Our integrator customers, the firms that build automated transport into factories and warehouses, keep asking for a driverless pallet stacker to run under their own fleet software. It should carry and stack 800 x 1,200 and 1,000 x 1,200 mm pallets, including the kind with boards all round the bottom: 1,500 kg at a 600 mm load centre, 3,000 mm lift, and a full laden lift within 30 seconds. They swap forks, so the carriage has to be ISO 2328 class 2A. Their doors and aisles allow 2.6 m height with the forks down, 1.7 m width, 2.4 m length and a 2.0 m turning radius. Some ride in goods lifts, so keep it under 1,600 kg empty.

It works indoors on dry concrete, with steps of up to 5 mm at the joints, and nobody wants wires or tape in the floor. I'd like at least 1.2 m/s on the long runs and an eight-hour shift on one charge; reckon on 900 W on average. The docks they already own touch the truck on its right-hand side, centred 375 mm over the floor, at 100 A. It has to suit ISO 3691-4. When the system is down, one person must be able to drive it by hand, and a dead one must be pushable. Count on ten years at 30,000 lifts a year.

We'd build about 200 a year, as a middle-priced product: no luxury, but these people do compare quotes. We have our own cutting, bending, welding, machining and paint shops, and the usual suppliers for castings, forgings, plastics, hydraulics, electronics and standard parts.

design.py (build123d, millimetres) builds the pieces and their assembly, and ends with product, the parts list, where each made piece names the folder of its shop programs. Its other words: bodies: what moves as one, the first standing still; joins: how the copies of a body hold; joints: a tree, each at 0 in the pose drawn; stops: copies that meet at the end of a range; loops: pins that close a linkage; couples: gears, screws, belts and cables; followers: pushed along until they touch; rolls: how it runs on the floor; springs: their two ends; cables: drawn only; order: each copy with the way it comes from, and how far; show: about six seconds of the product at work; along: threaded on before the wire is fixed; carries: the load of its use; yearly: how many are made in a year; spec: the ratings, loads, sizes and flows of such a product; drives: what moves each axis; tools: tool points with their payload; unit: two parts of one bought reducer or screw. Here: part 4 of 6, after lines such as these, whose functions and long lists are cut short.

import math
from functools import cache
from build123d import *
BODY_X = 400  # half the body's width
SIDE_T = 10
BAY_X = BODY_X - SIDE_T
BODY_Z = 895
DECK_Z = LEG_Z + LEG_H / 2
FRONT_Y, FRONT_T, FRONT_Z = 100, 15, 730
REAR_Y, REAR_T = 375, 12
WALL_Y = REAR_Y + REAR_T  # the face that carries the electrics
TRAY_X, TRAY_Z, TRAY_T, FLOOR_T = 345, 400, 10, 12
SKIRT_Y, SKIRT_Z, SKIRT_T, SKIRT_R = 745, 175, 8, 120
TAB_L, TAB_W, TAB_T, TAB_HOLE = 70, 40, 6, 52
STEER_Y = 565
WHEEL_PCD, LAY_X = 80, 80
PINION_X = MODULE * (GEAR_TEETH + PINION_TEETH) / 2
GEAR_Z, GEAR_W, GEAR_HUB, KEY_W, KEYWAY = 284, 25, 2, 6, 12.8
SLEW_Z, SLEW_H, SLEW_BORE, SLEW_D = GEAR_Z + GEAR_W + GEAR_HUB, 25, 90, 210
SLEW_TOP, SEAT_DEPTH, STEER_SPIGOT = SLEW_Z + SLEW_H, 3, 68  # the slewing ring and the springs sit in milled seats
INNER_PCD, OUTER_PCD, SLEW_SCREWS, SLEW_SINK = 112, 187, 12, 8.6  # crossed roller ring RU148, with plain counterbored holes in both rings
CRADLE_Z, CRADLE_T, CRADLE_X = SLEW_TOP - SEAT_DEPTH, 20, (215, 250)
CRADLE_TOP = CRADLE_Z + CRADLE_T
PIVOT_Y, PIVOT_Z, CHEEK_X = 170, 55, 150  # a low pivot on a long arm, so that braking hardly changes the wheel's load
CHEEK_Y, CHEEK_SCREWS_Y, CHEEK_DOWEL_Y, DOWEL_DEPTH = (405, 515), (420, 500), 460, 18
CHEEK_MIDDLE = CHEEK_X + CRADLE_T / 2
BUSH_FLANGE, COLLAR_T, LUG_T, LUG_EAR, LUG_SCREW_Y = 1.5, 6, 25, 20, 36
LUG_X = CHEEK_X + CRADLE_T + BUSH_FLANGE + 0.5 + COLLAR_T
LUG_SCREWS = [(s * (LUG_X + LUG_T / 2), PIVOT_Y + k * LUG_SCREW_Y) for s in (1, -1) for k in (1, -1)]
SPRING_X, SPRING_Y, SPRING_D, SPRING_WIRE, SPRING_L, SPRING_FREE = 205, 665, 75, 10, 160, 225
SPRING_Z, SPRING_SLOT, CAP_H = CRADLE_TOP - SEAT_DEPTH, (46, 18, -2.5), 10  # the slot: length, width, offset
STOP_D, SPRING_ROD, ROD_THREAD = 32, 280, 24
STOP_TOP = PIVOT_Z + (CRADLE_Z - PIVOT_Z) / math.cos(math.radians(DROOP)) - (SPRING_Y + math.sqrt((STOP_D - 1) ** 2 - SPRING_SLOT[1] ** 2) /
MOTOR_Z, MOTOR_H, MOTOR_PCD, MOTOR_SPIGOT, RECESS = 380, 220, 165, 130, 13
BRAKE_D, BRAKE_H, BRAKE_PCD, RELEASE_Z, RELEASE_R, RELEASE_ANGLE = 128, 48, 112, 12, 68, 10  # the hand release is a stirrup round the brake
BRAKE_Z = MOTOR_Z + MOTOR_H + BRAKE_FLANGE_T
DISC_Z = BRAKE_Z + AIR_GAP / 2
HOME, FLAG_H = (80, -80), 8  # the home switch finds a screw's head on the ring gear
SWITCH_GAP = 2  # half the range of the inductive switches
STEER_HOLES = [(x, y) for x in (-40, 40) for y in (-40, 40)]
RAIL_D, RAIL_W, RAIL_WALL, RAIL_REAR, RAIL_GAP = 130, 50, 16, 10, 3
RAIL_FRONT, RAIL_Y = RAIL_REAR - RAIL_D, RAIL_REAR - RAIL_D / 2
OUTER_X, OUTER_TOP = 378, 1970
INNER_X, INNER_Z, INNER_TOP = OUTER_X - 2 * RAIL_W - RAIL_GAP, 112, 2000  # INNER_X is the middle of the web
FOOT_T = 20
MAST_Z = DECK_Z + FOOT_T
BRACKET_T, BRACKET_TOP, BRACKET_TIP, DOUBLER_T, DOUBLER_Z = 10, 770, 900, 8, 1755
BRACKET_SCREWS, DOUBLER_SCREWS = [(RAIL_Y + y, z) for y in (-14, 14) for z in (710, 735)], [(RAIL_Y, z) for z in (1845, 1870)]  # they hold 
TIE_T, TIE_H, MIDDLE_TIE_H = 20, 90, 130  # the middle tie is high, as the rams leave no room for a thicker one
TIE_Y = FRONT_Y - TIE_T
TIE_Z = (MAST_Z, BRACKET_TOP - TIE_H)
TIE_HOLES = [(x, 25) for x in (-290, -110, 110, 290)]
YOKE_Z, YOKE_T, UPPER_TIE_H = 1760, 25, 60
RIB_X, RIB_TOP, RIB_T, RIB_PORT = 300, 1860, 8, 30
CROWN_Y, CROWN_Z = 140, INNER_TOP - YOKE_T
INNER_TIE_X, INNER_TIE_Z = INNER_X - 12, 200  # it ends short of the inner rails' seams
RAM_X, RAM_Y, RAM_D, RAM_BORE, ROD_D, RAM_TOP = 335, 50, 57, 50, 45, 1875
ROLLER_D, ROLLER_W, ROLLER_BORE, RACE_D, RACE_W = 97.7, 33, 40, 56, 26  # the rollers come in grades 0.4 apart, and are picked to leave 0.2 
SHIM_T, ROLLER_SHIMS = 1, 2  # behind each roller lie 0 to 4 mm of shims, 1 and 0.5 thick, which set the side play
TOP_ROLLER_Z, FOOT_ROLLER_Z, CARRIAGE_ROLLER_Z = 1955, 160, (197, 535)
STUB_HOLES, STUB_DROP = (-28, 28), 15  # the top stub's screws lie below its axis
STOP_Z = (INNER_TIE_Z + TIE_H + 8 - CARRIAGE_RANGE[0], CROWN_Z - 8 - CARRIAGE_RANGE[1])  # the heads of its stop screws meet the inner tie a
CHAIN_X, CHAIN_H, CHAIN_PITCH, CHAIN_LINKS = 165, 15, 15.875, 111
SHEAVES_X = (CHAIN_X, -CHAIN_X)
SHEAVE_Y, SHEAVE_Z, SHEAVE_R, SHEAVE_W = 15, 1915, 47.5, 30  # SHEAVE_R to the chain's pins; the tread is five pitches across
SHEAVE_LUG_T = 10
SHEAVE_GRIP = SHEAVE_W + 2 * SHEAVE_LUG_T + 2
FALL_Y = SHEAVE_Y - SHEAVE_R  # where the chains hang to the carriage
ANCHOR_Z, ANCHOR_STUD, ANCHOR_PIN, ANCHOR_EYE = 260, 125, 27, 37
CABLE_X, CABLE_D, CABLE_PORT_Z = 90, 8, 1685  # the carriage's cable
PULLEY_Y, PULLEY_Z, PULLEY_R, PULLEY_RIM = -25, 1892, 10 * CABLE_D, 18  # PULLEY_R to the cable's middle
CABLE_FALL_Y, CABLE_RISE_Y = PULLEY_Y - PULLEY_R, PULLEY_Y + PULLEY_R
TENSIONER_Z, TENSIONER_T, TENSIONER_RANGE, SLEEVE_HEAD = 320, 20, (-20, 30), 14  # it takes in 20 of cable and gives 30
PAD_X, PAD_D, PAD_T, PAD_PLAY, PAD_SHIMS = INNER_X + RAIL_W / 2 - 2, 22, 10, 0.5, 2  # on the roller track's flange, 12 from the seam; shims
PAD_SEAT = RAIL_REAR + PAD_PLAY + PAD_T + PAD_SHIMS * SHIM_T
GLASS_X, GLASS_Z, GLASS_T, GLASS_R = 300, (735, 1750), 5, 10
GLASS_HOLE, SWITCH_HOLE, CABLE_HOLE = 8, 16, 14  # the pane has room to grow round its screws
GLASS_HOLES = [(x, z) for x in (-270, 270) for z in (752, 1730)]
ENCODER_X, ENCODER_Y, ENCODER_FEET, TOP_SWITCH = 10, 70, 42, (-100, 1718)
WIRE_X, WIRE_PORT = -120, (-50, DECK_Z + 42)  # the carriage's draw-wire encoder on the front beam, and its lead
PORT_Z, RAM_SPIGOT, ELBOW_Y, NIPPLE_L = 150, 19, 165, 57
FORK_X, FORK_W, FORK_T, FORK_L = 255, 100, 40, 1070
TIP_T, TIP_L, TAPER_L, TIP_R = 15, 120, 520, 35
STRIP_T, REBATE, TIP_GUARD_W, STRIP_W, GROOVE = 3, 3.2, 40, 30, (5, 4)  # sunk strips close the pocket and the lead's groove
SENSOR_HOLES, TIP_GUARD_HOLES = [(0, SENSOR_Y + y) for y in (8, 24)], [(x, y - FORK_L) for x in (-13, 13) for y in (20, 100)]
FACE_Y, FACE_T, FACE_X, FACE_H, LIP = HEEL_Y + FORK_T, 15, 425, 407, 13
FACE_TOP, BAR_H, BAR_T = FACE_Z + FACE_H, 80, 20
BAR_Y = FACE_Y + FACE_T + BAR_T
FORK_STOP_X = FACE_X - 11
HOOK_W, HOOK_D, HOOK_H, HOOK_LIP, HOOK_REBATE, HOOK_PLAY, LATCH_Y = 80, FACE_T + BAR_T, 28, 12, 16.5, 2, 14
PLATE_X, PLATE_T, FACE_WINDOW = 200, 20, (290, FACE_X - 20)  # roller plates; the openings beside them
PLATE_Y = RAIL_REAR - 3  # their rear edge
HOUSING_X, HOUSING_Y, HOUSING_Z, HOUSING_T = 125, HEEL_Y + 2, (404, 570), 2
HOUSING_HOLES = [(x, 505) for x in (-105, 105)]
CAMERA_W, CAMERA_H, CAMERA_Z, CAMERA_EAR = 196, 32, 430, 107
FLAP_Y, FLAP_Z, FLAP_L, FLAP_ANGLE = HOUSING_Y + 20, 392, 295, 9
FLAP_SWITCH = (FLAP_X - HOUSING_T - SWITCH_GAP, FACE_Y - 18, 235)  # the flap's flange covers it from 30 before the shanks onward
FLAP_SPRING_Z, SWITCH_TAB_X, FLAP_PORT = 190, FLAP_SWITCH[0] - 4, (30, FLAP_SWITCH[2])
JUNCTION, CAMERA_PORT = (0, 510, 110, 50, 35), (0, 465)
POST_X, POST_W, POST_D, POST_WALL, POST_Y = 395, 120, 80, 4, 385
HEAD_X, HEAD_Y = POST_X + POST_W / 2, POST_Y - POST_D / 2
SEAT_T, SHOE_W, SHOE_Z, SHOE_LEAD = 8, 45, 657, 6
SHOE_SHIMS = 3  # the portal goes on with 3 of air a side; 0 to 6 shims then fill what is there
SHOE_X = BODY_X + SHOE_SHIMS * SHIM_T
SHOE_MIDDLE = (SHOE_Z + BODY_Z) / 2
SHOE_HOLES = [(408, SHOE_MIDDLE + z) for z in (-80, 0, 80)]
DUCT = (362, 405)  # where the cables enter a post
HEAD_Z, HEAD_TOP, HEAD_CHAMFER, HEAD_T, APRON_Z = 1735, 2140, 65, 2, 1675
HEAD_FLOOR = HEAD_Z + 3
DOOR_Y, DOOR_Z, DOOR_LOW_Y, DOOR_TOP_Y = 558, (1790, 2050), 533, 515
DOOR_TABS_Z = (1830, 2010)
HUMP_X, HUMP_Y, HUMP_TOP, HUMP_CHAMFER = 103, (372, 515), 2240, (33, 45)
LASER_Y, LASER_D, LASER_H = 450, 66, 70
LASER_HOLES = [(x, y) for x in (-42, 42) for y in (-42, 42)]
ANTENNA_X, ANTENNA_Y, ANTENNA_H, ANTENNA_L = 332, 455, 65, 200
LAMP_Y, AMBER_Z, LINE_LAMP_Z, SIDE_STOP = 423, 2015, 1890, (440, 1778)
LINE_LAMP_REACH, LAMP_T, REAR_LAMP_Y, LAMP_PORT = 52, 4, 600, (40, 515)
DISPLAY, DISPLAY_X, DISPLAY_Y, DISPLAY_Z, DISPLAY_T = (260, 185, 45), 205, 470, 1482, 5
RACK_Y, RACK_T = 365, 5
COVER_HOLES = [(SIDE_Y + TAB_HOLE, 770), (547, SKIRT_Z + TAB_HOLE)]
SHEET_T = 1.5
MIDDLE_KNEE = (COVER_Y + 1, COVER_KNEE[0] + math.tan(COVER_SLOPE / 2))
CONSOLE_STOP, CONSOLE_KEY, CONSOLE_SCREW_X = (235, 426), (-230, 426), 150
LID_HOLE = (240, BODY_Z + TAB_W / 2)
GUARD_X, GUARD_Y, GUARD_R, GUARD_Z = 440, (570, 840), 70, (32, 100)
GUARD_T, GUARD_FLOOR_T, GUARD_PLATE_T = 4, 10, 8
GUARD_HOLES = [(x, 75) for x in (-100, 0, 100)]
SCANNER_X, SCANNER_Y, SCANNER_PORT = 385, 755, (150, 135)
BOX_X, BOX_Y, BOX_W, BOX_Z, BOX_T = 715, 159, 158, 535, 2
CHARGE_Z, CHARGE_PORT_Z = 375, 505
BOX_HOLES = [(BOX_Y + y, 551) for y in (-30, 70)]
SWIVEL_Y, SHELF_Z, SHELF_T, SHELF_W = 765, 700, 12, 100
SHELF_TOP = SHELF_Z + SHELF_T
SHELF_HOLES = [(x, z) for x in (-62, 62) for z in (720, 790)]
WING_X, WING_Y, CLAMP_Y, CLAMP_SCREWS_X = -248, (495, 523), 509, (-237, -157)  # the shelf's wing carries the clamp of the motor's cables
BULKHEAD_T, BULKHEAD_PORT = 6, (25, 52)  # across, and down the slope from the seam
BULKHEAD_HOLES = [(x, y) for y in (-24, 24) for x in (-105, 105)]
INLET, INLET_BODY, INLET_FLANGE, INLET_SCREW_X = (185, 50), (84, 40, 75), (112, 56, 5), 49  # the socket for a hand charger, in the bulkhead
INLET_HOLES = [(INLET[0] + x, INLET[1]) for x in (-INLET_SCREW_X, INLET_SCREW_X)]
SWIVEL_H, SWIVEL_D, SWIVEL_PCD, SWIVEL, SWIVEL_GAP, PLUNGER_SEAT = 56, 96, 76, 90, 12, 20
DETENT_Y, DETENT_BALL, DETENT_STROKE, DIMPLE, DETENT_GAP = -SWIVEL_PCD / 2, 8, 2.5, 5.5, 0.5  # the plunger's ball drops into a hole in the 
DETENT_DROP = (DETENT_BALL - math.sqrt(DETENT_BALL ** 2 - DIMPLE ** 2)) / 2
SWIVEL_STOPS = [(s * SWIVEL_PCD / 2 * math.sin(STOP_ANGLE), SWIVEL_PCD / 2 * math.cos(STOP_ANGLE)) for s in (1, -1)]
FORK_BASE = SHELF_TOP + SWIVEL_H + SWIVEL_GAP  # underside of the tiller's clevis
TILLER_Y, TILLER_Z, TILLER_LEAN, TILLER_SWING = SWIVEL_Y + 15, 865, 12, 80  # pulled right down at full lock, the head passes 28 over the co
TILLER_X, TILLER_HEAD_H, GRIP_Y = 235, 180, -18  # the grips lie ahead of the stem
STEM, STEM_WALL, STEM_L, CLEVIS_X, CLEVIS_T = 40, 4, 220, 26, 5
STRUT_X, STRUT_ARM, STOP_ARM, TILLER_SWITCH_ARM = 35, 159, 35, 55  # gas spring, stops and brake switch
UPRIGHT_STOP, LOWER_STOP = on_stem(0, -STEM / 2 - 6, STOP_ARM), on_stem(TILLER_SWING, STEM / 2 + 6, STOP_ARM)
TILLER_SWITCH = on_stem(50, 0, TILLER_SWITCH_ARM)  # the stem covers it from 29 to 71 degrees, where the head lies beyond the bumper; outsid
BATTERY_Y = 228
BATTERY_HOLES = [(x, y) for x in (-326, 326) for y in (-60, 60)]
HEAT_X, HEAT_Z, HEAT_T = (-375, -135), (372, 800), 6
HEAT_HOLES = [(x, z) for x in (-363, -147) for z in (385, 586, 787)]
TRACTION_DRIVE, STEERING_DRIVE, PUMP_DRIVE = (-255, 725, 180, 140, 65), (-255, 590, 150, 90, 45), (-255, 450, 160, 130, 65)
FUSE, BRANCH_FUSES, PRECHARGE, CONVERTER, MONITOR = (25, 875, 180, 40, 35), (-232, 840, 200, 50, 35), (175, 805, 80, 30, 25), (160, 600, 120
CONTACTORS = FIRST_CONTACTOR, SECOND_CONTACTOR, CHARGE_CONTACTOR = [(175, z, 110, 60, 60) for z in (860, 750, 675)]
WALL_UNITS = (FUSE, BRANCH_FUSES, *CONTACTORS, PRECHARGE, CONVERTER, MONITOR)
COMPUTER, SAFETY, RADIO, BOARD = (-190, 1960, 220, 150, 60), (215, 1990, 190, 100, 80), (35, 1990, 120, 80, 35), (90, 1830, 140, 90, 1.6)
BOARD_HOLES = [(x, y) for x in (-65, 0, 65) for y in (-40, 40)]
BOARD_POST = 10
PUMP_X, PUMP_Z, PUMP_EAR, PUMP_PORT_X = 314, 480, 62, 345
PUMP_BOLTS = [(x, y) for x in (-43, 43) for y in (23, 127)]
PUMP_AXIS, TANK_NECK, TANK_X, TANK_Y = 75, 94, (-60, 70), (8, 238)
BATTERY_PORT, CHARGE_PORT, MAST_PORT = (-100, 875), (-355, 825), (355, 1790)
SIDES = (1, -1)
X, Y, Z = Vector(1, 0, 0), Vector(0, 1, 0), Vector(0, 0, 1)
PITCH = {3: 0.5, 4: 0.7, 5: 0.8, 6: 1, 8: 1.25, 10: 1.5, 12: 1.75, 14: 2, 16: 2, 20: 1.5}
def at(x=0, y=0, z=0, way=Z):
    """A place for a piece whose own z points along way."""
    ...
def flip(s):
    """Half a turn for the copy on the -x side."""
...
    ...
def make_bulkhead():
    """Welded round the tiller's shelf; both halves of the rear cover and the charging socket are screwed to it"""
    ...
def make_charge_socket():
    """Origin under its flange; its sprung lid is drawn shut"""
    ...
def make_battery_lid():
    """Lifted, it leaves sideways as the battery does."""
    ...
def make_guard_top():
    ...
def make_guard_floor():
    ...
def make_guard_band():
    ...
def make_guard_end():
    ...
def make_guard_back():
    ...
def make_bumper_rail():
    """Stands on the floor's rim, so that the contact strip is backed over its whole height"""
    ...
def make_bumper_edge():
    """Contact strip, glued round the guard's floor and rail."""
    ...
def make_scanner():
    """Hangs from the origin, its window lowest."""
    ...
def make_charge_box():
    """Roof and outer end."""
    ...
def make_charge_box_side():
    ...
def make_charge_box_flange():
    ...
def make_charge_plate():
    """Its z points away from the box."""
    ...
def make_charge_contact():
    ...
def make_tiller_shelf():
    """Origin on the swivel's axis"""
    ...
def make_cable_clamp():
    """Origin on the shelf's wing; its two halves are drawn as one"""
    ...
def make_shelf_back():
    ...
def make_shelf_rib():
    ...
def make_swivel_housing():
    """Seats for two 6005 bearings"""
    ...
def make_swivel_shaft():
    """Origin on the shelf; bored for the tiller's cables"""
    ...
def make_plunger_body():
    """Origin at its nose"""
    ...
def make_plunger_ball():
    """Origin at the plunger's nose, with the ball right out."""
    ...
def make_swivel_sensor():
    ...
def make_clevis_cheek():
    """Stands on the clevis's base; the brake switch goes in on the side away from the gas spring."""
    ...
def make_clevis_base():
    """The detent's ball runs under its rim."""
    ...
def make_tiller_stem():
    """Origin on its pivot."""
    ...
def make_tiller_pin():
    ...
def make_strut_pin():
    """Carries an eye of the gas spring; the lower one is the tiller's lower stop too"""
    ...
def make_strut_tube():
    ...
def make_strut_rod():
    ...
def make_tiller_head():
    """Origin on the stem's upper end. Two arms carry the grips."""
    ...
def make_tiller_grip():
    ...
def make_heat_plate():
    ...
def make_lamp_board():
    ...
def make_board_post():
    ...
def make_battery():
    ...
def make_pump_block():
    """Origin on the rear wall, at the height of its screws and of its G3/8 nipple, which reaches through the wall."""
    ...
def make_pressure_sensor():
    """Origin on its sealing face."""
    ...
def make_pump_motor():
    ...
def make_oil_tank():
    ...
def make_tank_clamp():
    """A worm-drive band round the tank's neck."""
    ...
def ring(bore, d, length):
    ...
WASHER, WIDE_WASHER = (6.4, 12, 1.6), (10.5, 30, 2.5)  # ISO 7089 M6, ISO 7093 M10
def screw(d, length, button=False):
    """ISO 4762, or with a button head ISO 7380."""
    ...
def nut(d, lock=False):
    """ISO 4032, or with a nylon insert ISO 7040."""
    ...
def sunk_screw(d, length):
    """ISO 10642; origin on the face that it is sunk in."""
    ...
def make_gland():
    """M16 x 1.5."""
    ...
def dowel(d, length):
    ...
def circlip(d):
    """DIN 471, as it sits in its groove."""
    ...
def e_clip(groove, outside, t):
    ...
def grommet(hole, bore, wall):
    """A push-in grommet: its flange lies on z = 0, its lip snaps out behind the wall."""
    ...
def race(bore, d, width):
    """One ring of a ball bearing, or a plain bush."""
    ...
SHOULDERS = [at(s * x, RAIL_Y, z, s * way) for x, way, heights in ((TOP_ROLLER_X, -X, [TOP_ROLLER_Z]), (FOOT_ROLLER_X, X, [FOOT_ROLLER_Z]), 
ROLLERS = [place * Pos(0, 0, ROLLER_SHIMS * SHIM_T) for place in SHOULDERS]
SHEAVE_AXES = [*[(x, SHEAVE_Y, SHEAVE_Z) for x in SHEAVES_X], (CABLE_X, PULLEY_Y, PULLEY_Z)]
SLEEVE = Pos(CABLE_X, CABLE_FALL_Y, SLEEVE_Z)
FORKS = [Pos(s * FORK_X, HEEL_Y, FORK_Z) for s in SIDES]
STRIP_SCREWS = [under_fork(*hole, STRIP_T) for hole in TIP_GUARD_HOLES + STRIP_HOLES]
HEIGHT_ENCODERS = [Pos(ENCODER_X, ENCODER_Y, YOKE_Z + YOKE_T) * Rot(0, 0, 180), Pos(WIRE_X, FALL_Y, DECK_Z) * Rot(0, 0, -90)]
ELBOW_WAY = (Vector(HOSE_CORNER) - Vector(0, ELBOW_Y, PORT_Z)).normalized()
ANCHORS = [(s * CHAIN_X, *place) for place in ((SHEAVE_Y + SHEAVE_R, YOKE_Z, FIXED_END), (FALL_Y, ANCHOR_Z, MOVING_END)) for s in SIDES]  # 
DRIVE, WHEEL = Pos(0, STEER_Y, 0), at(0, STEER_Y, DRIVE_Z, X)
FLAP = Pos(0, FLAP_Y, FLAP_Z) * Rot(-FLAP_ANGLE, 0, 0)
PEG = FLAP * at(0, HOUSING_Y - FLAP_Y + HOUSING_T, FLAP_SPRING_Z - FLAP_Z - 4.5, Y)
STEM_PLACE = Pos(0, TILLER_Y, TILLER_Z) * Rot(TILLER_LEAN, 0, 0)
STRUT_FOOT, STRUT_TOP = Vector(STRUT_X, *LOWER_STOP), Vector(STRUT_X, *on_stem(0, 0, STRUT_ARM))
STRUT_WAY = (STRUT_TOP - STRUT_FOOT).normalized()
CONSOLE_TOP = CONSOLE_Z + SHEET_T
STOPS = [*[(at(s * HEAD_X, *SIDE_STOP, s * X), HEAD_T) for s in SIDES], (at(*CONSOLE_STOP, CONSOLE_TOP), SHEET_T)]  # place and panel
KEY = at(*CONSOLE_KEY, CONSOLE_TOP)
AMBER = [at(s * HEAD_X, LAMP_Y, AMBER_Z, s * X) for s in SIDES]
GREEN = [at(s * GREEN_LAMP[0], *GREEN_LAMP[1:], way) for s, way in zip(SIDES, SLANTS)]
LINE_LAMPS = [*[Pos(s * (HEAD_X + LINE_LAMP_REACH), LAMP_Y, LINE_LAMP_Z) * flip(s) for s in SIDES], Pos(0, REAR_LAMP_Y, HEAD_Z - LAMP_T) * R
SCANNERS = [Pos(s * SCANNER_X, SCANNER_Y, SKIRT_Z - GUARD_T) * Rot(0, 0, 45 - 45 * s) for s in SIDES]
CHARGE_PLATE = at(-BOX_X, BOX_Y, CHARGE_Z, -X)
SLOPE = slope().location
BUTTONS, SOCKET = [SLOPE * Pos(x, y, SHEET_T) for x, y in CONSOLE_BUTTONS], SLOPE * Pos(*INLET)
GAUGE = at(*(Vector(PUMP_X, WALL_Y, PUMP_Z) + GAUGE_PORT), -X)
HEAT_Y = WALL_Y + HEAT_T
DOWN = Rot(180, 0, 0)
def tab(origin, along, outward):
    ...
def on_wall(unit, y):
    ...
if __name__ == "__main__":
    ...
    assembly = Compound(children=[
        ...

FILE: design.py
        *[Pos(s * CHEEK_MIDDLE, CHEEK_DOWEL_Y, CRADLE_Z - DOWEL_DEPTH + 2) * dowel(10, 30) for s in SIDES],  # Cradle dowel
        *[Pos(s * CHEEK_MIDDLE, y, CRADLE_TOP) * screw(10, 40) for s in SIDES for y in CHEEK_SCREWS_Y],  # Cradle screw
        *[at(s * (CHEEK_X + CRADLE_T), PIVOT_Y, PIVOT_Z, s * X) * make_pivot_bush() for s in SIDES],  # Pivot bush
        *[at(s * LUG_X, PIVOT_Y, PIVOT_Z, s * X) * make_pivot_pin() for s in SIDES],  # Pivot pin
        *[Pos(s * (LUG_X + LUG_T / 2), PIVOT_Y, PIVOT_Z) * make_pivot_lug() for s in SIDES],  # Pivot lug
        *[at(x, y, DECK_Z - LUG_EAR, -Z) * screw(12, 35) for x, y in LUG_SCREWS],  # Lug screw
        *[Pos(s * SPRING_X, SPRING_Y, STOP_TOP - ROD_THREAD + SPRING_ROD) * make_spring_rod() for s in SIDES],  # Spring rod
        *[Pos(s * SPRING_X, SPRING_Y, SPRING_Z) * make_drive_spring() for s in SIDES],  # Drive spring
        *[Pos(s * SPRING_X, SPRING_Y, SPRING_Z + SPRING_L) * make_spring_cap() for s in SIDES],  # Spring cap
        *[Pos(s * SPRING_X, SPRING_Y, SPRING_Z + SPRING_L + CAP_H) * nut(16, True) for s in SIDES],  # Spring nut
        Location((0, STEER_Y, SLEW_Z)) * make_slewing_outer(),  # Slewing ring outer-1
        Location((0, STEER_Y, SLEW_Z)) * make_slewing_inner(),  # Slewing ring inner-1
        *[DRIVE * at(x, y, SLEW_Z + SLEW_SINK, -Z) * screw(8, 30) for x, y in OUTER_HOLES],  # Slewing screw
        Location((0, STEER_Y, GEAR_Z)) * make_ring_gear(),  # Ring gear-1
        DRIVE * Pos(*HOME, GEAR_Z + GEAR_W) * screw(8, 12),  # Home flag-1
        Location((0, STEER_Y, SLEW_TOP)) * make_motor_adaptor(),  # Motor adaptor-1
        *[DRIVE * at(x, y, MOTOR_Z - RECESS) * screw(8, 100) for x, y in INNER_HOLES],  # Gearbox screw
        DRIVE * make_gearbox_case(),  # Gearbox case-1
        DRIVE * make_gearbox_input(),  # Gearbox input-1
        Location((LAY_X, STEER_Y, 0)) * make_gearbox_lay_shaft(),  # Gearbox lay shaft-1
        WHEEL * make_gearbox_output(),  # Gearbox output-1
        WHEEL * make_drive_hub(),  # Drive hub-1
        WHEEL * make_drive_tyre(),  # Drive tyre-1
        *[WHEEL * at(x, y, 0, -Z) * screw(12, 40) for x, y in circle_of(WHEEL_PCD, 5)],  # Wheel screw
        Location((0, STEER_Y, MOTOR_Z)) * make_traction_motor(),  # Traction motor-1
        Location((0, STEER_Y, MOTOR_Z)) * make_traction_rotor(),  # Traction rotor-1
        *[DRIVE * at(x, y, MOTOR_Z + 12) * screw(10, 30) for x, y in circle_of(MOTOR_PCD, 4, 45)],  # Motor screw
        Location((0, STEER_Y, MOTOR_Z + MOTOR_H)) * make_brake_flange(),  # Brake flange-1
        Location((0, STEER_Y, BRAKE_Z)) * make_brake(),  # Brake-1
        Location((0, STEER_Y, DISC_Z)) * make_brake_disc(),  # Brake disc-1
        Location((0, STEER_Y, BRAKE_Z + RELEASE_Z)) * make_brake_lever(),  # Brake lever-1
        *[DRIVE * at(x, y, BRAKE_Z + BRAKE_H) * screw(6, 70) for x, y in circle_of(BRAKE_PCD, 3, 30)],  # Brake screw
        Location((0, STEER_Y, BRAKE_Z + BRAKE_H)) * make_encoder_magnet(),  # Encoder magnet-1
        Location((0, STEER_Y, BRAKE_Z + BRAKE_H)) * make_motor_encoder(),  # Motor encoder-1
        *[DRIVE * at(s * 28, 0, BRAKE_Z + BRAKE_H + 3) * screw(4, 10) for s in SIDES],  # Encoder screw
        Location((PINION_X, STEER_Y, CRADLE_TOP)) * make_steering_motor(),  # Steering motor-1
        Location((PINION_X, STEER_Y, CRADLE_TOP)) * make_steering_shaft(),  # Steering shaft-1
        *[DRIVE * at(PINION_X + x, y, CRADLE_TOP + 12) * screw(8, 25) for x, y in STEER_HOLES],  # Steering screw
        Location((PINION_X, STEER_Y, GEAR_Z + GEAR_W / 2)) * make_key(),  # Pinion key-1
        Location((PINION_X, STEER_Y, GEAR_Z)) * make_pinion(),  # Pinion-1
        Location((PINION_X, STEER_Y, GEAR_Z - 1.25)) * circlip(20),  # Pinion clip-1
        DRIVE * Pos(*HOME, GEAR_Z + GEAR_W + FLAG_H + SWITCH_GAP) * make_proximity_switch(),  # Proximity switch-1
        DRIVE * Pos(*HOME, CRADLE_TOP) * make_switch_nut(),  # Switch nut-1

        *[Pos(s * OUTER_X, RAIL_Y, DECK_Z) * Rot(0, 0, 90 * s) * make_outer_rail() for s in SIDES],  # Outer rail
        *[Pos(0, 0, DECK_Z + FOOT_T / 2) * Rot(0, 90 - 90 * s, 0) * make_mast_foot() for s in SIDES],  # Mast foot
        *[Pos(s * (OUTER_X + BRACKET_T / 2), 0, 0) * make_mast_bracket() for s in SIDES],  # Mast bracket
        *[Pos(s * (OUTER_X + DOUBLER_T / 2), 0, 0) * make_mast_doubler() for s in SIDES],  # Mast doubler
        *[at(s * (OUTER_X + t), y, z, s * X) * screw(8, 20) for s in SIDES for t, spots in ((BRACKET_T, BRACKET_SCREWS), (DOUBLER_T, DOUBLER_SCREWS)) for y, z in spots],  # Rail screw
        Location((0, FRONT_Y, 0)) * make_lower_tie(),  # Lower tie-1
        Location((0, FRONT_Y, 0)) * make_middle_tie(),  # Middle tie-1
        Location((0, FRONT_Y, 0)) * make_upper_tie(),  # Upper tie-1
        Location((0, 0, YOKE_Z)) * make_mast_yoke(),  # Mast yoke-1
        Location((0, FRONT_Y + RIB_T, 0)) * make_yoke_rib(),  # Yoke rib-1
        *[at(x, TIE_Y, z + h, -Y) * screw(14, 35) for z in TIE_Z for x, h in TIE_HOLES],  # Mast screw
        *[at(s * PAD_X, PAD_SEAT - k * SHIM_T, YOKE_Z + YOKE_T / 2, -Y) * make_pad_shim() for k in range(PAD_SHIMS) for s in SIDES],  # Pad shim
        *[at(s * PAD_X, RAIL_REAR + PAD_PLAY + PAD_T, YOKE_Z + YOKE_T / 2, -Y) * make_wear_pad() for s in SIDES],  # Wear pad
        *[at(s * PAD_X, RAIL_REAR + PAD_PLAY + 6.5, YOKE_Z + YOKE_T / 2, -Y) * screw(5, 16) for s in SIDES],  # Pad screw
        *[Pos(s * RAM_X, RAM_Y, MAST_Z) * flip(s) * make_ram_barrel() for s in SIDES],  # Ram barrel
        *[at(s * (RAM_X - 45), RAM_Y, MAST_Z - FOOT_T / 2, -s * X) * screw(8, 35) for s in SIDES],  # Barrel screw
        *[Pos(s * RAM_X, RAM_Y, CROWN_Z) * make_ram_rod() for s in SIDES],  # Ram rod
        *[at(s * RAM_X, RAM_Y, INNER_TOP) * screw(16, 50) for s in SIDES],  # Ram screw
        Location((0, TIE_Y, PORT_Z)) * make_distributor(),  # Distributor-1
        *[at(s * 26, TIE_Y - 36, PORT_Z + 12, -Y) * screw(6, 50) for s in SIDES],  # Distributor screw
        Plane((0, TIE_Y + NIPPLE_L, PORT_Z), x_dir=ELBOW_WAY, z_dir=Y).location * make_hose_elbow(),  # Hose elbow-1
        *[Pos(s * INNER_X, RAIL_Y, INNER_Z) * Rot(0, 0, 90 * s) * make_carriage_track() for s in SIDES],  # Carriage track
        *[Pos(s * INNER_X, RAIL_Y, INNER_Z) * Rot(0, 0, -90 * s) * make_roller_track() for s in SIDES],  # Roller track
        Location((0, 0, CROWN_Z)) * make_crown(),  # Crown-1
        Location((0, RAIL_REAR + TIE_T, INNER_TIE_Z)) * make_inner_tie(),  # Inner tie-1
        *[Pos(x + s * (SHEAVE_GRIP - SHEAVE_LUG_T) / 2, SHEAVE_Y, SHEAVE_Z) * make_sheave_lug() for x in SHEAVES_X for s in SIDES],  # Sheave lug
        *[at(x, SHEAVE_Y, SHEAVE_Z, X) * make_sheave() for x in SHEAVES_X],  # Sheave
        *[at(x - 12.5, SHEAVE_Y, SHEAVE_Z, X) * race(25, 28, 25) for x in SHEAVES_X],  # Sheave bush
        *[Pos(CABLE_X + s * (SHEAVE_GRIP - SHEAVE_LUG_T) / 2, PULLEY_Y, PULLEY_Z) * make_pulley_lug() for s in SIDES],  # Pulley lug
        at(*SHEAVE_AXES[2], X) * make_cable_pulley(),  # Cable pulley-1
        *[at(*p, X) * make_sheave_pin() for p in SHEAVE_AXES],  # Sheave pin
        *[at(x + s * (SHEAVE_GRIP / 2 + 0.25), y, z, s * X) * circlip(25) for s in SIDES for x, y, z in SHEAVE_AXES],  # Sheave clip
        *[at(s * (OUTER_X - RAIL_WALL), RAIL_Y, TOP_ROLLER_Z, -s * X) * Rot(0, 0, 90 * s) * make_top_stub() for s in SIDES],  # Top stub
        *[at(s * (OUTER_X + DOUBLER_T), RAIL_Y + y, TOP_ROLLER_Z - STUB_DROP, s * X) * screw(12, 45) for s in SIDES for y in STUB_HOLES],  # Stub screw
        *[at(s * (INNER_X + RAIL_WALL), RAIL_Y, FOOT_ROLLER_Z, s * X) * make_foot_stub() for s in SIDES],  # Foot stub
        *[at(s * (PLATE_X + PLATE_T), RAIL_Y, z, s * X) * make_carriage_stub() for s in SIDES for z in CARRIAGE_ROLLER_Z],  # Carriage stub
        *[place * Pos(0, 0, k * SHIM_T) * race(ROLLER_BORE + 0.1, 50, SHIM_T) for place in SHOULDERS for k in range(ROLLER_SHIMS)],  # Roller shim
        *[place * make_roller_race() for place in ROLLERS],  # Roller race
        *[place * make_roller_tyre() for place in ROLLERS],  # Roller
        *[place * Pos(0, 0, RACE_W) * make_side_pad() for place in ROLLERS],  # Side pad
        *[at(s * (PLATE_X + PLATE_T / 2), PLATE_Y, z, Y) * screw(10, 16) for z in STOP_Z for s in SIDES],  # Carriage stop
        *[Pos(x, y, shoulder) * make_chain_anchor() for x, y, _, shoulder in ANCHORS],  # Chain anchor
        *[Pos(x, y, z + YOKE_T) * nut(16) for x, y, z, _ in ANCHORS],  # Anchor lock nut
        *[Pos(x, y, z) * DOWN * nut(16, True) for x, y, z, _ in ANCHORS],  # Anchor nut
        Location((0, FRONT_Y + GLASS_T, 0)) * make_mast_guard(),  # Mast guard-1
        *[at(x, FRONT_Y + GLASS_T, z, Y) * ring(*WASHER) for x, z in GLASS_HOLES],  # Guard pane washer
        *[at(x, FRONT_Y + GLASS_T + WASHER[2], z, Y) * screw(6, 16, True) for x, z in GLASS_HOLES],  # Guard pane screw
        *[place * make_height_encoder() for place in HEIGHT_ENCODERS],  # Height encoder
        *[place * Pos(s * ENCODER_FEET, 0, 4) * screw(5, 12) for place in HEIGHT_ENCODERS for s in SIDES],  # Height encoder screw
        at(WIRE_PORT[0], FRONT_Y + FRONT_T, WIRE_PORT[1], Y) * grommet(14, 10, FRONT_T),  # Lead grommet-1
        at(CABLE_X, FRONT_Y + GLASS_T, CABLE_PORT_Z, Y) * grommet(CABLE_HOLE, 10, GLASS_T),  # Pane grommet-1
        at(TOP_SWITCH[0], RAIL_REAR + TIE_T + SWITCH_GAP, TOP_SWITCH[1], Y) * make_proximity_switch(),  # Proximity switch-2
        at(TOP_SWITCH[0], TIE_Y, TOP_SWITCH[1], -Y) * make_switch_nut(),  # Switch nut-2

        Location((0, FACE_Y + FACE_T, 0)) * make_carriage_frame(),  # Carriage frame-1
        Location((0, BAR_Y, 0)) * make_upper_bar(),  # Upper bar-1
        Location((0, BAR_Y, 0)) * make_lower_bar(),  # Lower bar-1
        *[Pos(s * (PLATE_X + PLATE_T / 2), 0, 0) * make_roller_plate() for s in SIDES],  # Roller plate
        *[Pos(s * CHAIN_X, FALL_Y, ANCHOR_Z + YOKE_T / 2) * Rot(0, 90 - 90 * s, 0) * make_anchor_block() for s in SIDES],  # Anchor block
        *[place * make_fork() for place in FORKS],  # Fork

        *[Pos(s * FORK_STOP_X, FACE_Y + FACE_T / 2, FACE_TOP) * screw(8, 12) for s in SIDES],  # Fork stop
        *[Pos(s * FORK_X, FACE_Y + LATCH_Y, FACE_TOP + HOOK_H) * make_fork_latch() for s in SIDES],  # Fork latch
        *[place * make_tip_sensor() for place in FORKS],  # Tip sensor
        *[place * make_tip_guard() for place in FORKS],  # Tip guard
        *[place * at(x, y, REBATE - TIP_T - STRIP_T, -Z) * sunk_screw(3, 8) for place in FORKS for x, y in SENSOR_HOLES],  # Tip screw
        *[place * make_groove_cover() for place in FORKS],  # Groove cover
        *[place * at(*spot, way) * sunk_screw(4, 8) for place in FORKS for spot, way in STRIP_SCREWS],  # Strip screw
        Location((0, 0, 0)) * make_camera_housing(),  # Camera housing-1
        *[at(x, FACE_Y, z, -Y) * make_housing_spacer() for x, z in HOUSING_HOLES],  # Housing spacer
        *[at(x, HOUSING_Y, z, -Y) * screw(8, 50, True) for x, z in HOUSING_HOLES],  # Housing screw
        Location((0, HOUSING_Y + HOUSING_T, CAMERA_Z)) * make_pallet_camera(),  # Pallet camera-1
        *[at(s * CAMERA_EAR, HOUSING_Y, CAMERA_Z, -Y) * screw(4, 8, True) for s in SIDES],  # Camera screw
        FLAP * make_pallet_flap(),  # Pallet flap-1
        PEG * make_spring_peg(),  # Spring peg-1
        at(0, FACE_Y + FACE_T, FLAP_SPRING_Z, -Y) * make_flap_spring(),  # Flap spring-1
        *[at(s * HOUSING_X, FLAP_Y, FLAP_Z, -s * X) * make_flap_pin() for s in SIDES],  # Flap pin
        *[at(s * (HOUSING_X - 2 * HOUSING_T - 0.725), FLAP_Y, FLAP_Z, -s * X) * e_clip(7, 14, 0.9) for s in SIDES],  # Flap clip
        Location((SWITCH_TAB_X, 0, 0)) * make_switch_tab(),  # Switch tab-1
        at(*FLAP_SWITCH, -X) * make_proximity_switch(),  # Proximity switch-3
        at(SWITCH_TAB_X - TAB_T, *FLAP_SWITCH[1:], -X) * make_switch_nut(),  # Switch nut-3
        at(FLAP_PORT[0], FACE_Y + FACE_T, FLAP_PORT[1], Y) * grommet(14, 10, FACE_T),  # Lead grommet-2
        at(CAMERA_PORT[0], FACE_Y + FACE_T, CAMERA_PORT[1], Y) * make_gland(),  # Camera gland-1
        Location((CABLE_X, CABLE_FALL_Y, TENSIONER_Z)) * make_tensioner_lug(),  # Tensioner lug-1
        SLEEVE * make_tensioner_sleeve(),  # Tensioner sleeve-1
        SLEEVE * make_tensioner_spring(),  # Tensioner spring-1
        Location((CABLE_X, CABLE_FALL_Y, TENSIONER_Z + TENSIONER_T - TENSIONER_RANGE[0])) * circlip(20),  # Tensioner clip-1
        *[place * DOWN * make_gland() for place in (SLEEVE * Pos(0, 0, -SLEEVE_HEAD), Pos(CABLE_X, CABLE_RISE_Y, YOKE_Z))],  # Cable gland
        on_wall(JUNCTION, BAR_Y),  # Junction box-1
        *[at(x, BAR_Y + 5, z, Y) * screw(5, 16) for x, z in feet(JUNCTION)],  # Junction screw

        *[Pos(s * (SHOE_X + SHOE_W / 2), POST_Y, SHOE_MIDDLE) * Rot(0, 90 - 90 * s, 0) * make_post_shoe() for s in SIDES],  # Post shoe
        *[Pos(0, 0, BODY_Z + SEAT_T / 2) * Rot(0, 90 - 90 * s, 0) * make_post_seat() for s in SIDES],  # Post seat
        Location((POST_X, POST_Y, BODY_Z + SEAT_T)) * make_left_post(),  # Left post-1
        Location((-POST_X, POST_Y, BODY_Z + SEAT_T)) * make_right_post(),  # Right post-1
        *[Pos(s * (BODY_X + (k + 0.5) * SHIM_T), 0, 0) * make_shoe_shim() for k in range(SHOE_SHIMS) for s in SIDES],  # Shoe shim
        *[at(s * BAY_X, y, z, -s * X) * ring(*WIDE_WASHER) for s in SIDES for y, z in SHOE_HOLES],  # Shoe washer
        *[at(s * (BAY_X - WIDE_WASHER[2]), y, z, -s * X) * screw(10, 30) for s in SIDES for y, z in SHOE_HOLES],  # Shoe screw
        Location((0, 0, HEAD_Z)) * make_head_floor(),  # Head floor-1
        Location((0, HEAD_Y, 0)) * make_head_front(),  # Head front-1
        Location((0, 0, 0)) * make_head_shell(),  # Head shell-1
        Location((0, RACK_Y, 0)) * make_rack_plate(),  # Rack plate-1
        Location((0, 0, 0)) * make_hump(),  # Hump-1
        *[Pos(0, y, 0) * make_hump_end() for y in (HUMP_Y[0] + HEAD_T, HUMP_Y[1])],  # Hump end
        *[tab((s * (HEAD_X - HEAD_T), DOOR_Y - HEAD_T, z), -s * X, Y) * make_cover_tab() for s in SIDES for z in DOOR_TABS_Z],  # Door tab
        *[at(s * HEAD_X, LAMP_Y, LINE_LAMP_Z - 22, s * X) * grommet(12, 8, HEAD_T) for s in SIDES],  # Side grommet
        at(*LAMP_PORT, HEAD_Z, -Z) * grommet(12, 8, HEAD_FLOOR - HEAD_Z),  # Floor grommet-1
        at(MAST_PORT[0], HEAD_Y - 3, MAST_PORT[1], -Y) * grommet(30, 24, 3),  # Front grommet-1
        at(POST_X - 30, POST_Y + POST_D / 2, DISPLAY_Z - 65, Y) * grommet(14, 10, POST_WALL),  # Post grommet-1
        *[at(s * POST_X, POST_Y, HEAD_FLOOR) * grommet(44, 38, HEAD_FLOOR - HEAD_Z) for s in SIDES],  # Head grommet
        *[at(s * DUCT[0], DUCT[1], BODY_Z, -Z) * grommet(30, 26, SEAT_T) for s in SIDES],  # Seat grommet
        Location((0, 0, 0)) * make_head_door(),  # Head door-1
        *[at(s * (HEAD_X - HEAD_T - TAB_HOLE), DOOR_Y, z, Y) * screw(6, 8, True) for s in SIDES for z in DOOR_TABS_Z],  # Door screw
        Location((0, LASER_Y, HUMP_TOP - HEAD_T)) * make_laser_base(),  # Navigation laser-1
        Location((0, LASER_Y, HUMP_TOP - HEAD_T)) * make_laser_head(),  # Laser window-1
        *[at(x, LASER_Y + y, HUMP_TOP) * screw(5, 10, True) for x, y in LASER_HOLES],  # Laser screw
        *[Pos(s * ANTENNA_X, ANTENNA_Y, HEAD_TOP) * flip(s) * make_antenna() for s in SIDES],  # Antenna
        *[at(s * ANTENNA_X, ANTENNA_Y, HEAD_TOP - HEAD_T, -Z) * nut(8) for s in SIDES],  # Antenna nut
        *[place * make_amber_lamp() for place in AMBER],  # Amber lamp
        *[place * make_green_lamp() for place in GREEN],  # Green lamp
        *[place * make_stop_label() for place, _ in STOPS],  # Stop label
        *[place * Pos(0, 0, 1) * make_stop_button() for place, _ in STOPS],  # Stop button
        KEY * make_key_switch(),  # Key switch-1
        BUTTONS[0] * make_push_button(),  # Reset button-1
        BUTTONS[1] * make_push_button(),  # Start button-1
        *[place * Pos(0, 0, -t - 5) * make_panel_nut() for place, t in (*STOPS, (KEY, SHEET_T), *[(lamp, HEAD_T) for lamp in AMBER + GREEN], *[(button, SHEET_T) for button in BUTTONS])],  # Panel nut
        *[place * make_contact_block() for place in (*[p * Pos(0, 0, -13) for p, _ in STOPS], *[p * Pos(0, 0, -14) for p in (KEY, *BUTTONS)])],  # Contact block
        *[Pos(s * HEAD_X, LAMP_Y, LINE_LAMP_Z) * flip(s) * make_lamp_bracket() for s in SIDES],  # Lamp bracket
        *[at(s * (HEAD_X + LAMP_T), LAMP_Y + y, LINE_LAMP_Z + 28, s * X) * screw(5, 16, True) for s in SIDES for y in (-18, 18)],  # Bracket screw
        *[at(s * (HEAD_X - HEAD_T), LAMP_Y + y, LINE_LAMP_Z + 28, -s * X) * nut(5, True) for s in SIDES for y in (-18, 18)],  # Bracket nut
        Location((0, 0, HEAD_Z - LAMP_T)) * make_rear_lamp_strap(),  # Rear lamp strap-1
        *[at(0, y, HEAD_Z - LAMP_T, -Z) * screw(5, 16, True) for y in (470, 510)],  # Bracket screw
        *[at(0, y, HEAD_FLOOR) * nut(5, True) for y in (470, 510)],  # Bracket nut
        *[place * make_line_lamp() for place in LINE_LAMPS],  # Line lamp
        *[place * make_line_lens() for place in LINE_LAMPS],  # Line lens
        *[place * Pos(0, 0, LAMP_T) * screw(6, 12, True) for place in LINE_LAMPS],  # Lamp screw
        Location((0, 0, DISPLAY_Z)) * make_display_bracket(),  # Display bracket-1
        Location((DISPLAY_X, DISPLAY_Y, DISPLAY_Z)) * make_display(),  # Display-1
        *[at(DISPLAY_X + x, DISPLAY_Y - DISPLAY_T, DISPLAY_Z + z, -Y) * screw(5, 12, True) for x in (-37.5, 37.5) for z in (-25, 25)],  # Display screw
        on_wall(COMPUTER, RACK_Y),  # Computer-1
        on_wall(SAFETY, RACK_Y),  # Safety controller-1
        on_wall(RADIO, RACK_Y),  # Radio-1
        *[at(x, RACK_Y + 5, z, Y) * screw(5, 10) for unit in (COMPUTER, SAFETY, RADIO) for x, z in feet(unit)],  # Rack screw
        *[at(BOARD[0] + x, RACK_Y, BOARD[1] + z, Y) * make_board_post() for x, z in BOARD_HOLES],  # Board post
        at(BOARD[0], RACK_Y + BOARD_POST, BOARD[1], Y) * make_lamp_board(),  # Lamp board-1
        *[at(BOARD[0] + x, RACK_Y + BOARD_POST + BOARD[4], BOARD[1] + z, Y) * screw(3, 6) for x, z in BOARD_HOLES],  # Board screw

        Location((0, WALL_Y + HEAT_T, 0)) * make_heat_plate(),  # Heat plate-1
        *[at(x, HEAT_Y, z, Y) * screw(6, 16) for x, z in HEAT_HOLES],  # Heat plate screw
        on_wall(TRACTION_DRIVE, HEAT_Y),  # Traction controller-1
        on_wall(PUMP_DRIVE, HEAT_Y),  # Pump controller-1
        on_wall(STEERING_DRIVE, HEAT_Y),  # Steering controller-1
        *[at(x, HEAT_Y + 5, z, Y) * screw(5, 10) for unit in (TRACTION_DRIVE, PUMP_DRIVE, STEERING_DRIVE) for x, z in feet(unit)],  # Controller screw
        on_wall(FUSE, WALL_Y),  # Main fuse-1
        on_wall(BRANCH_FUSES, WALL_Y),  # Branch fuses-1
        *[on_wall(unit, WALL_Y) for unit in CONTACTORS],  # Contactor
        on_wall(PRECHARGE, WALL_Y),  # Precharge resistor-1
        on_wall(MONITOR, WALL_Y),  # Motion monitor-1
        on_wall(CONVERTER, WALL_Y),  # Converter-1
        *[at(x, WALL_Y + 5, z, Y) * screw(5, 16) for unit in WALL_UNITS for x, z in feet(unit)],  # Wall screw
        Location((PUMP_X, WALL_Y, PUMP_Z)) * make_pump_block(),  # Pump block-1
        Location((PUMP_X, WALL_Y + PUMP_AXIS, PUMP_Z)) * make_pump_motor(),  # Pump motor-1
        Location((PUMP_X, WALL_Y, PUMP_Z)) * make_oil_tank(),  # Oil tank-1
        Location((PUMP_X, WALL_Y + PUMP_AXIS, PUMP_Z - 41)) * make_tank_clamp(),  # Tank clamp-1
        GAUGE * make_pressure_sensor(),  # Pressure sensor-1
        *[at(PUMP_X + x, WALL_Y + y, PUMP_Z + 38) * screw(6, 25) for x, y in PUMP_BOLTS],  # Pump bolt
        *[at(PUMP_X + s * PUMP_EAR, WALL_Y + 10, PUMP_Z, Y) * screw(10, 20) for s in SIDES],  # Pump screw
        Location((0, BATTERY_Y, TRAY_Z)) * make_battery(),  # Battery-1
        *[at(x, BATTERY_Y + y, TRAY_Z + 4) * screw(8, 12) for x, y in BATTERY_HOLES],  # Battery screw
        at(BATTERY_PORT[0], WALL_Y, BATTERY_PORT[1], Y) * grommet(44, 38, REAR_T),  # Battery grommet-1
        at(CHARGE_PORT[0], WALL_Y, CHARGE_PORT[1], Y) * grommet(36, 30, REAR_T),  # Wall grommet-1
        at(-BODY_X, BOX_Y, CHARGE_PORT_Z, -X) * grommet(36, 30, SIDE_T),  # Panel grommet-1
        *[at(s * SCANNER_PORT[0], SKIRT_Y, SCANNER_PORT[1], Y) * grommet(24, 20, SKIRT_T) for s in SIDES],  # Skirt grommet

        Location((0, 0, 0)) * make_left_cover(),  # Left cover-1
        Location((0, 0, 0)) * make_right_cover(),  # Right cover-1
        *[at(s * BODY_X, y, z, s * X) * ring(*WASHER) for s in SIDES for y, z in COVER_HOLES],  # Cover washer
        *[at(s * (BODY_X + WASHER[2]), y, z, s * X) * screw(6, 12, True) for s in SIDES for y, z in COVER_HOLES],  # Cover screw
        Location((0, 0, 0)) * make_middle_cover(),  # Middle cover-1
        Location((0, 0, 0)) * make_console_cover(),  # Console cover-1
        *[SLOPE * Pos(x, y, SHEET_T) * screw(6, 8, True) for x, y in BULKHEAD_HOLES],  # Rear cover screw
        *[at(s * 200, MIDDLE_KNEE[0] + SHEET_T, SKIRT_Z + TAB_HOLE, Y) * screw(6, 8, True) for s in SIDES],  # Rear cover screw
        Location((0, 0, 0)) * make_battery_lid(),  # Battery lid-1
        *[at(s * (BODY_X - 2), *LID_HOLE, s * X) * screw(6, 8, True) for s in SIDES],  # Lid screw
        *[at(s * CONSOLE_SCREW_X, REAR_Y + REAR_T / 2, CONSOLE_TOP) * screw(6, 10, True) for s in SIDES],  # Console screw
        Location((0, 0, GUARD_Z[0])) * make_guard_floor(),  # Guard floor-1
        Location((0, 0, SKIRT_Z - GUARD_T)) * make_guard_top(),  # Guard top-1
        Location((0, 0, 0)) * make_guard_band(),  # Guard band-1
        *[Pos(0, GUARD_Y[0] + GUARD_PLATE_T / 2, 0) * flip(s) * make_guard_end() for s in SIDES],  # Guard end
        Location((0, SKIRT_Y + GUARD_PLATE_T, 0)) * make_guard_back(),  # Guard back-1
        *[at(x, SKIRT_Y + GUARD_PLATE_T, z, Y) * screw(8, 16) for x, z in GUARD_HOLES],  # Guard screw
        Location((0, 0, 0)) * make_bumper_rail(),  # Bumper rail-1
        Location((0, 0, GUARD_Z[0])) * make_bumper_edge(),  # Bumper edge-1
        *[place * make_scanner() for place in SCANNERS],  # Safety scanner
        *[place * at(k * 18, -k * 18, GUARD_T) * screw(5, 12, True) for place in SCANNERS for k in SIDES],  # Scanner screw
        Location((0, BOX_Y, 0)) * make_charge_box(),  # Charge box-1
        *[Pos(0, BOX_Y + s * (BOX_W - BOX_T) / 2, 0) * make_charge_box_side() for s in SIDES],  # Charge box side
        Location((-BODY_X - 4, BOX_Y, 0)) * make_charge_box_flange(),  # Charge box flange-1
        *[at(-BODY_X - 4, y, z, -X) * screw(8, 12, True) for y, z in BOX_HOLES],  # Box screw
        CHARGE_PLATE * make_charge_plate(),  # Charge plate-1
        *[CHARGE_PLATE * Pos(0, s * 52, 0) * make_charge_contact() for s in SIDES],  # Charge contact
        *[CHARGE_PLATE * Pos(0, s * 52, 0) * DOWN * nut(10) for s in SIDES],  # Contact nut
        *[CHARGE_PLATE * Pos(s * 62, 0, 8) * screw(6, 20) for s in SIDES],  # Charge screw
        *[CHARGE_PLATE * Pos(s * 62, 0, -3) * DOWN * nut(6, True) for s in SIDES],  # Charge nut

        Location((0, SWIVEL_Y, SHELF_Z)) * make_tiller_shelf(),  # Tiller shelf-1
        Location((0, WALL_Y + 10, 0)) * make_shelf_back(),  # Shelf back-1
        *[Pos(s * 32, WALL_Y + 10, SHELF_TOP) * make_shelf_rib() for s in SIDES],  # Shelf rib
        SLOPE * make_bulkhead(),  # Bulkhead-1
        SLOPE * Pos(*BULKHEAD_PORT) * grommet(30, 24, BULKHEAD_T),  # Bulkhead grommet-1
        SOCKET * make_charge_socket(),  # Charge socket-1
        *[SLOPE * Pos(x, y, INLET_FLANGE[2]) * screw(6, 12, True) for x, y in INLET_HOLES],  # Socket screw
        *[at(x, WALL_Y + 10, z, Y) * screw(10, 20) for x, z in SHELF_HOLES],  # Shelf screw
        Location((0, CLAMP_Y, SHELF_TOP)) * make_cable_clamp(),  # Cable clamp-1
        *[Pos(x, CLAMP_Y, 2 * TRACTION_DRIVE[1] - SHELF_TOP) * screw(5, 35) for x in CLAMP_SCREWS_X],  # Clamp screw
        Location((0, SWIVEL_Y, SHELF_TOP)) * make_swivel_housing(),  # Swivel housing-1
        *[at(x, SWIVEL_Y + y, SHELF_Z, -Z) * screw(6, 20) for x, y in circle_of(SWIVEL_PCD, 4, 45)],  # Swivel screw
        *[Pos(0, SWIVEL_Y, SHELF_TOP + z) * race(25, 32, 12) for z in (0, SWIVEL_H - 12)],  # Swivel bearing inner
        *[Pos(0, SWIVEL_Y, SHELF_TOP + z) * race(32.1, 47, 12) for z in (0, SWIVEL_H - 12)],  # Swivel bearing outer
        Location((0, SWIVEL_Y, SHELF_TOP)) * make_swivel_shaft(),  # Swivel shaft-1
        Location((0, SWIVEL_Y, SHELF_TOP - 1.25)) * circlip(25),  # Swivel clip-1
        Location((0, SWIVEL_Y, SHELF_Z)) * make_swivel_sensor(),  # Swivel sensor-1
        *[at(s * 30, SWIVEL_Y, SHELF_Z - 3, -Z) * screw(4, 10) for s in SIDES],  # Sensor screw
        *[Pos(x, SWIVEL_Y + y, SHELF_TOP + SWIVEL_H) * screw(10, 12) for x, y in SWIVEL_STOPS],  # Swivel stop
        at(0, SWIVEL_Y + SWIVEL_PCD / 2, FORK_BASE, -Z) * screw(10, 12),  # Swivel stop-3
        Location((0, SWIVEL_Y + DETENT_Y, FORK_BASE - DETENT_GAP)) * make_plunger_body(),  # Plunger body-1
        Location((0, SWIVEL_Y + DETENT_Y, FORK_BASE + DETENT_DROP - DETENT_STROKE)) * make_plunger_ball(),  # Plunger ball-1
        Location((0, SWIVEL_Y, FORK_BASE)) * make_clevis_base(),  # Clevis base-1
        *[Pos(s * (CLEVIS_X - CLEVIS_T / 2), 0, 0) * make_clevis_cheek() for s in SIDES],  # Clevis cheek
        at(-STEM / 2 - SWITCH_GAP, *TILLER_SWITCH, -X) * make_proximity_switch(40),  # Tiller switch-1
        at(-CLEVIS_X, *TILLER_SWITCH, -X) * make_switch_nut(),  # Switch nut-4
        at(-25, *UPRIGHT_STOP, X) * dowel(12, 50),  # Tiller stop-1
        STEM_PLACE * make_tiller_stem(),  # Tiller stem-1
        at(CLEVIS_X, TILLER_Y, TILLER_Z, -X) * make_tiller_pin(),  # Tiller pin-1
        at(-CLEVIS_X - 0.25, TILLER_Y, TILLER_Z, -X) * circlip(12),  # Tiller clip-1
        *[at(0, p.Y, p.Z, X) * make_strut_pin() for p in (STRUT_FOOT, STRUT_TOP)],  # Strut pin
        *[at(STRUT_X + 3.325, p.Y, p.Z, X) * e_clip(5, 11, 0.7) for p in (STRUT_FOOT, STRUT_TOP)],  # Strut clip
        at(*STRUT_TOP, -STRUT_WAY) * make_strut_tube(),  # Gas spring tube-1
        at(*STRUT_FOOT, STRUT_WAY) * make_strut_rod(),  # Gas spring rod-1
        STEM_PLACE * Pos(0, 0, STEM_L) * make_tiller_head(),  # Tiller head-1
        *[STEM_PLACE * Pos(0, GRIP_Y, STEM_L) * flip(s) * make_tiller_grip() for s in SIDES],  # Tiller grip
        STEM_PLACE * at(0, 26, STEM_L - 25, Y) * screw(8, 60),  # Tiller head screw-1
    ])


# What each piece is, and how many there are
RED, BLACK, ZINC, BRIGHT = "#c8222b paint", "black paint", "zinc steel", "steel"
S235, S355, DC01, C45, ALLOY, ALUMINIUM = "mild steel S235", "structural steel S355", "steel DC01", "steel C45", "alloy steel 42CrMo4", "aluminium 6061-T6"
PIECES, COUNT = {}, {}


def made(material, finish, names):
    for name, count in names.items():
        PIECES[name], COUNT[name] = {"folder": name.lower().replace(" ", "_"), "material": material, "finish": finish}, count


def bought(name, count, sold_as, finish=None, material=None, grams=None, **more):
    given = {"bought": sold_as, "finish": finish, "material": material, "grams": grams, **more}
    PIECES[name], COUNT[name] = {key: value for key, value in given.items() if value}, count


def threads(d, starts, way, depth, male=False, pitch=None):
    return [{"male": male, "d": d, "pitch": pitch or PITCH[d], "from": list(p), "to": list(Vector(p) + way * depth)} for p in starts]


def every(*names):
    """All copies of these pieces; a name with its number stands for itself."""
    return [copy for name in names for copy in ([f"{name}-{k + 1}" for k in range(COUNT[name])] if name in COUNT else [name])]


def some(name, *numbers):
    return [f"{name}-{k}" for k in numbers]


made(S355, RED, {"Front beam": 1, "Rear beam": 1, "Leg": 2, "Left panel": 1, "Right panel": 1, "Front wall": 1, "Rear wall": 1, "Floor plate": 1, "Battery tray": 1, "Castor deck": 2, "Pivot lug": 2, "Spring post": 2, "Rocker": 4, "Tiller stem": 1})
made(S235, RED, {"Leg cap": 2, "Gusset slope": 2, "Gusset cheek": 4, "Skirt": 1, "Cover tab": 8})
made("cast steel", RED, {"Leg nose": 2})
made("ABS", "#c8222b plastic", {"Left cover": 1, "Right cover": 1})
made(S355, BLACK, {"Drive plate": 1, "Drive cheek": 2, "Cradle tie": 1, "Outer rail": 2, "Mast foot": 2, "Mast bracket": 2, "Mast doubler": 2, "Lower tie": 1, "Middle tie": 1, "Upper tie": 1, "Mast yoke": 1, "Carriage track": 2, "Roller track": 2, "Crown": 1,
                   "Inner tie": 1, "Sheave lug": 4, "Pulley lug": 2, "Tensioner lug": 1, "Tip guard": 2, "Foot stub": 2, "Carriage stub": 4, "Carriage frame": 1, "Upper bar": 1, "Lower bar": 1, "Roller plate": 2, "Anchor block": 2, "Yoke rib": 1, "Swivel shaft": 1})
made(S235, BLACK, {"Door tab": 4, "Groove cover": 2, "Spring peg": 1, "Switch tab": 1, "Post shoe": 2, "Post seat": 2, "Left post": 1, "Right post": 1, "Head floor": 1, "Head front": 1, "Rack plate": 1, "Lamp bracket": 2, "Rear lamp strap": 1,
                   "Display bracket": 1, "Guard floor": 1, "Guard top": 1, "Guard band": 1, "Bumper rail": 1, "Guard end": 2, "Guard back": 1, "Charge box": 1, "Charge box flange": 1, "Tiller shelf": 1, "Shelf back": 1,
                   "Shelf rib": 2, "Bulkhead": 1, "Clevis base": 1, "Clevis cheek": 2})
made(DC01, BLACK, {"Camera housing": 1, "Pallet flap": 1, "Head shell": 1, "Head door": 1, "Hump": 1, "Hump end": 2, "Middle cover": 1, "Console cover": 1, "Battery lid": 1, "Charge box side": 2})

made(C45, "blackened steel", {"Wheel axle": 4, "Wheel spacer": 4, "Rocker pin": 4, "Pivot pin": 2, "Spring cap": 2})
made(ALLOY, "blackened steel", {"Sheave": 2})  # the chains' plates ride on the tread, so the bar comes quenched and tempered to 30 HRC
made(C45, "blackened steel", {"Sheave pin": 3, "Top stub": 2, "Motor adaptor": 1, "Swivel housing": 1, "Tiller pin": 1, "Strut pin": 2, "Flap pin": 2, "Housing spacer": 2})
made(ALLOY, BRIGHT, {"Ring gear": 1, "Pinion": 1})  # the bar comes quenched and tempered to 30 HRC
made("spring steel", "blackened steel", {"Drive spring": 2, "Flap spring": 1, "Tensioner spring": 1})
made("acetal (POM)", "white plastic", {"Wear pad": 2, "Side pad": 8})
made("acetal (POM)", "black plastic", {"Cable pulley": 1, "Tensioner sleeve": 1})
made("galvanised steel DX51D", ZINC, {"Pad shim": 2 * PAD_SHIMS, "Shoe shim": 2 * SHOE_SHIMS})
made("PC", "clear", {"Mast guard": 1})
made(ALUMINIUM, "aluminium", {"Heat plate": 1})
made("FR4", "green plastic", {"Lamp board": 1})
PIECES["Door tab"]["folder"] = PIECES["Cover tab"]["folder"]
for name, start, way, depth in (("Drive plate", (*HOME, 0), Z, CRADLE_T), ("Upper tie", (TOP_SWITCH[0], 0, TOP_SWITCH[1]), -Y, TIE_T), ("Switch tab", (0, *FLAP_SWITCH[1:]), -X, TAB_T),
                                ("Clevis cheek", (-CLEVIS_T / 2, *TILLER_SWITCH), X, CLEVIS_T)):
    PIECES[name]["threads"] = threads(12, [start], way, depth, pitch=1)
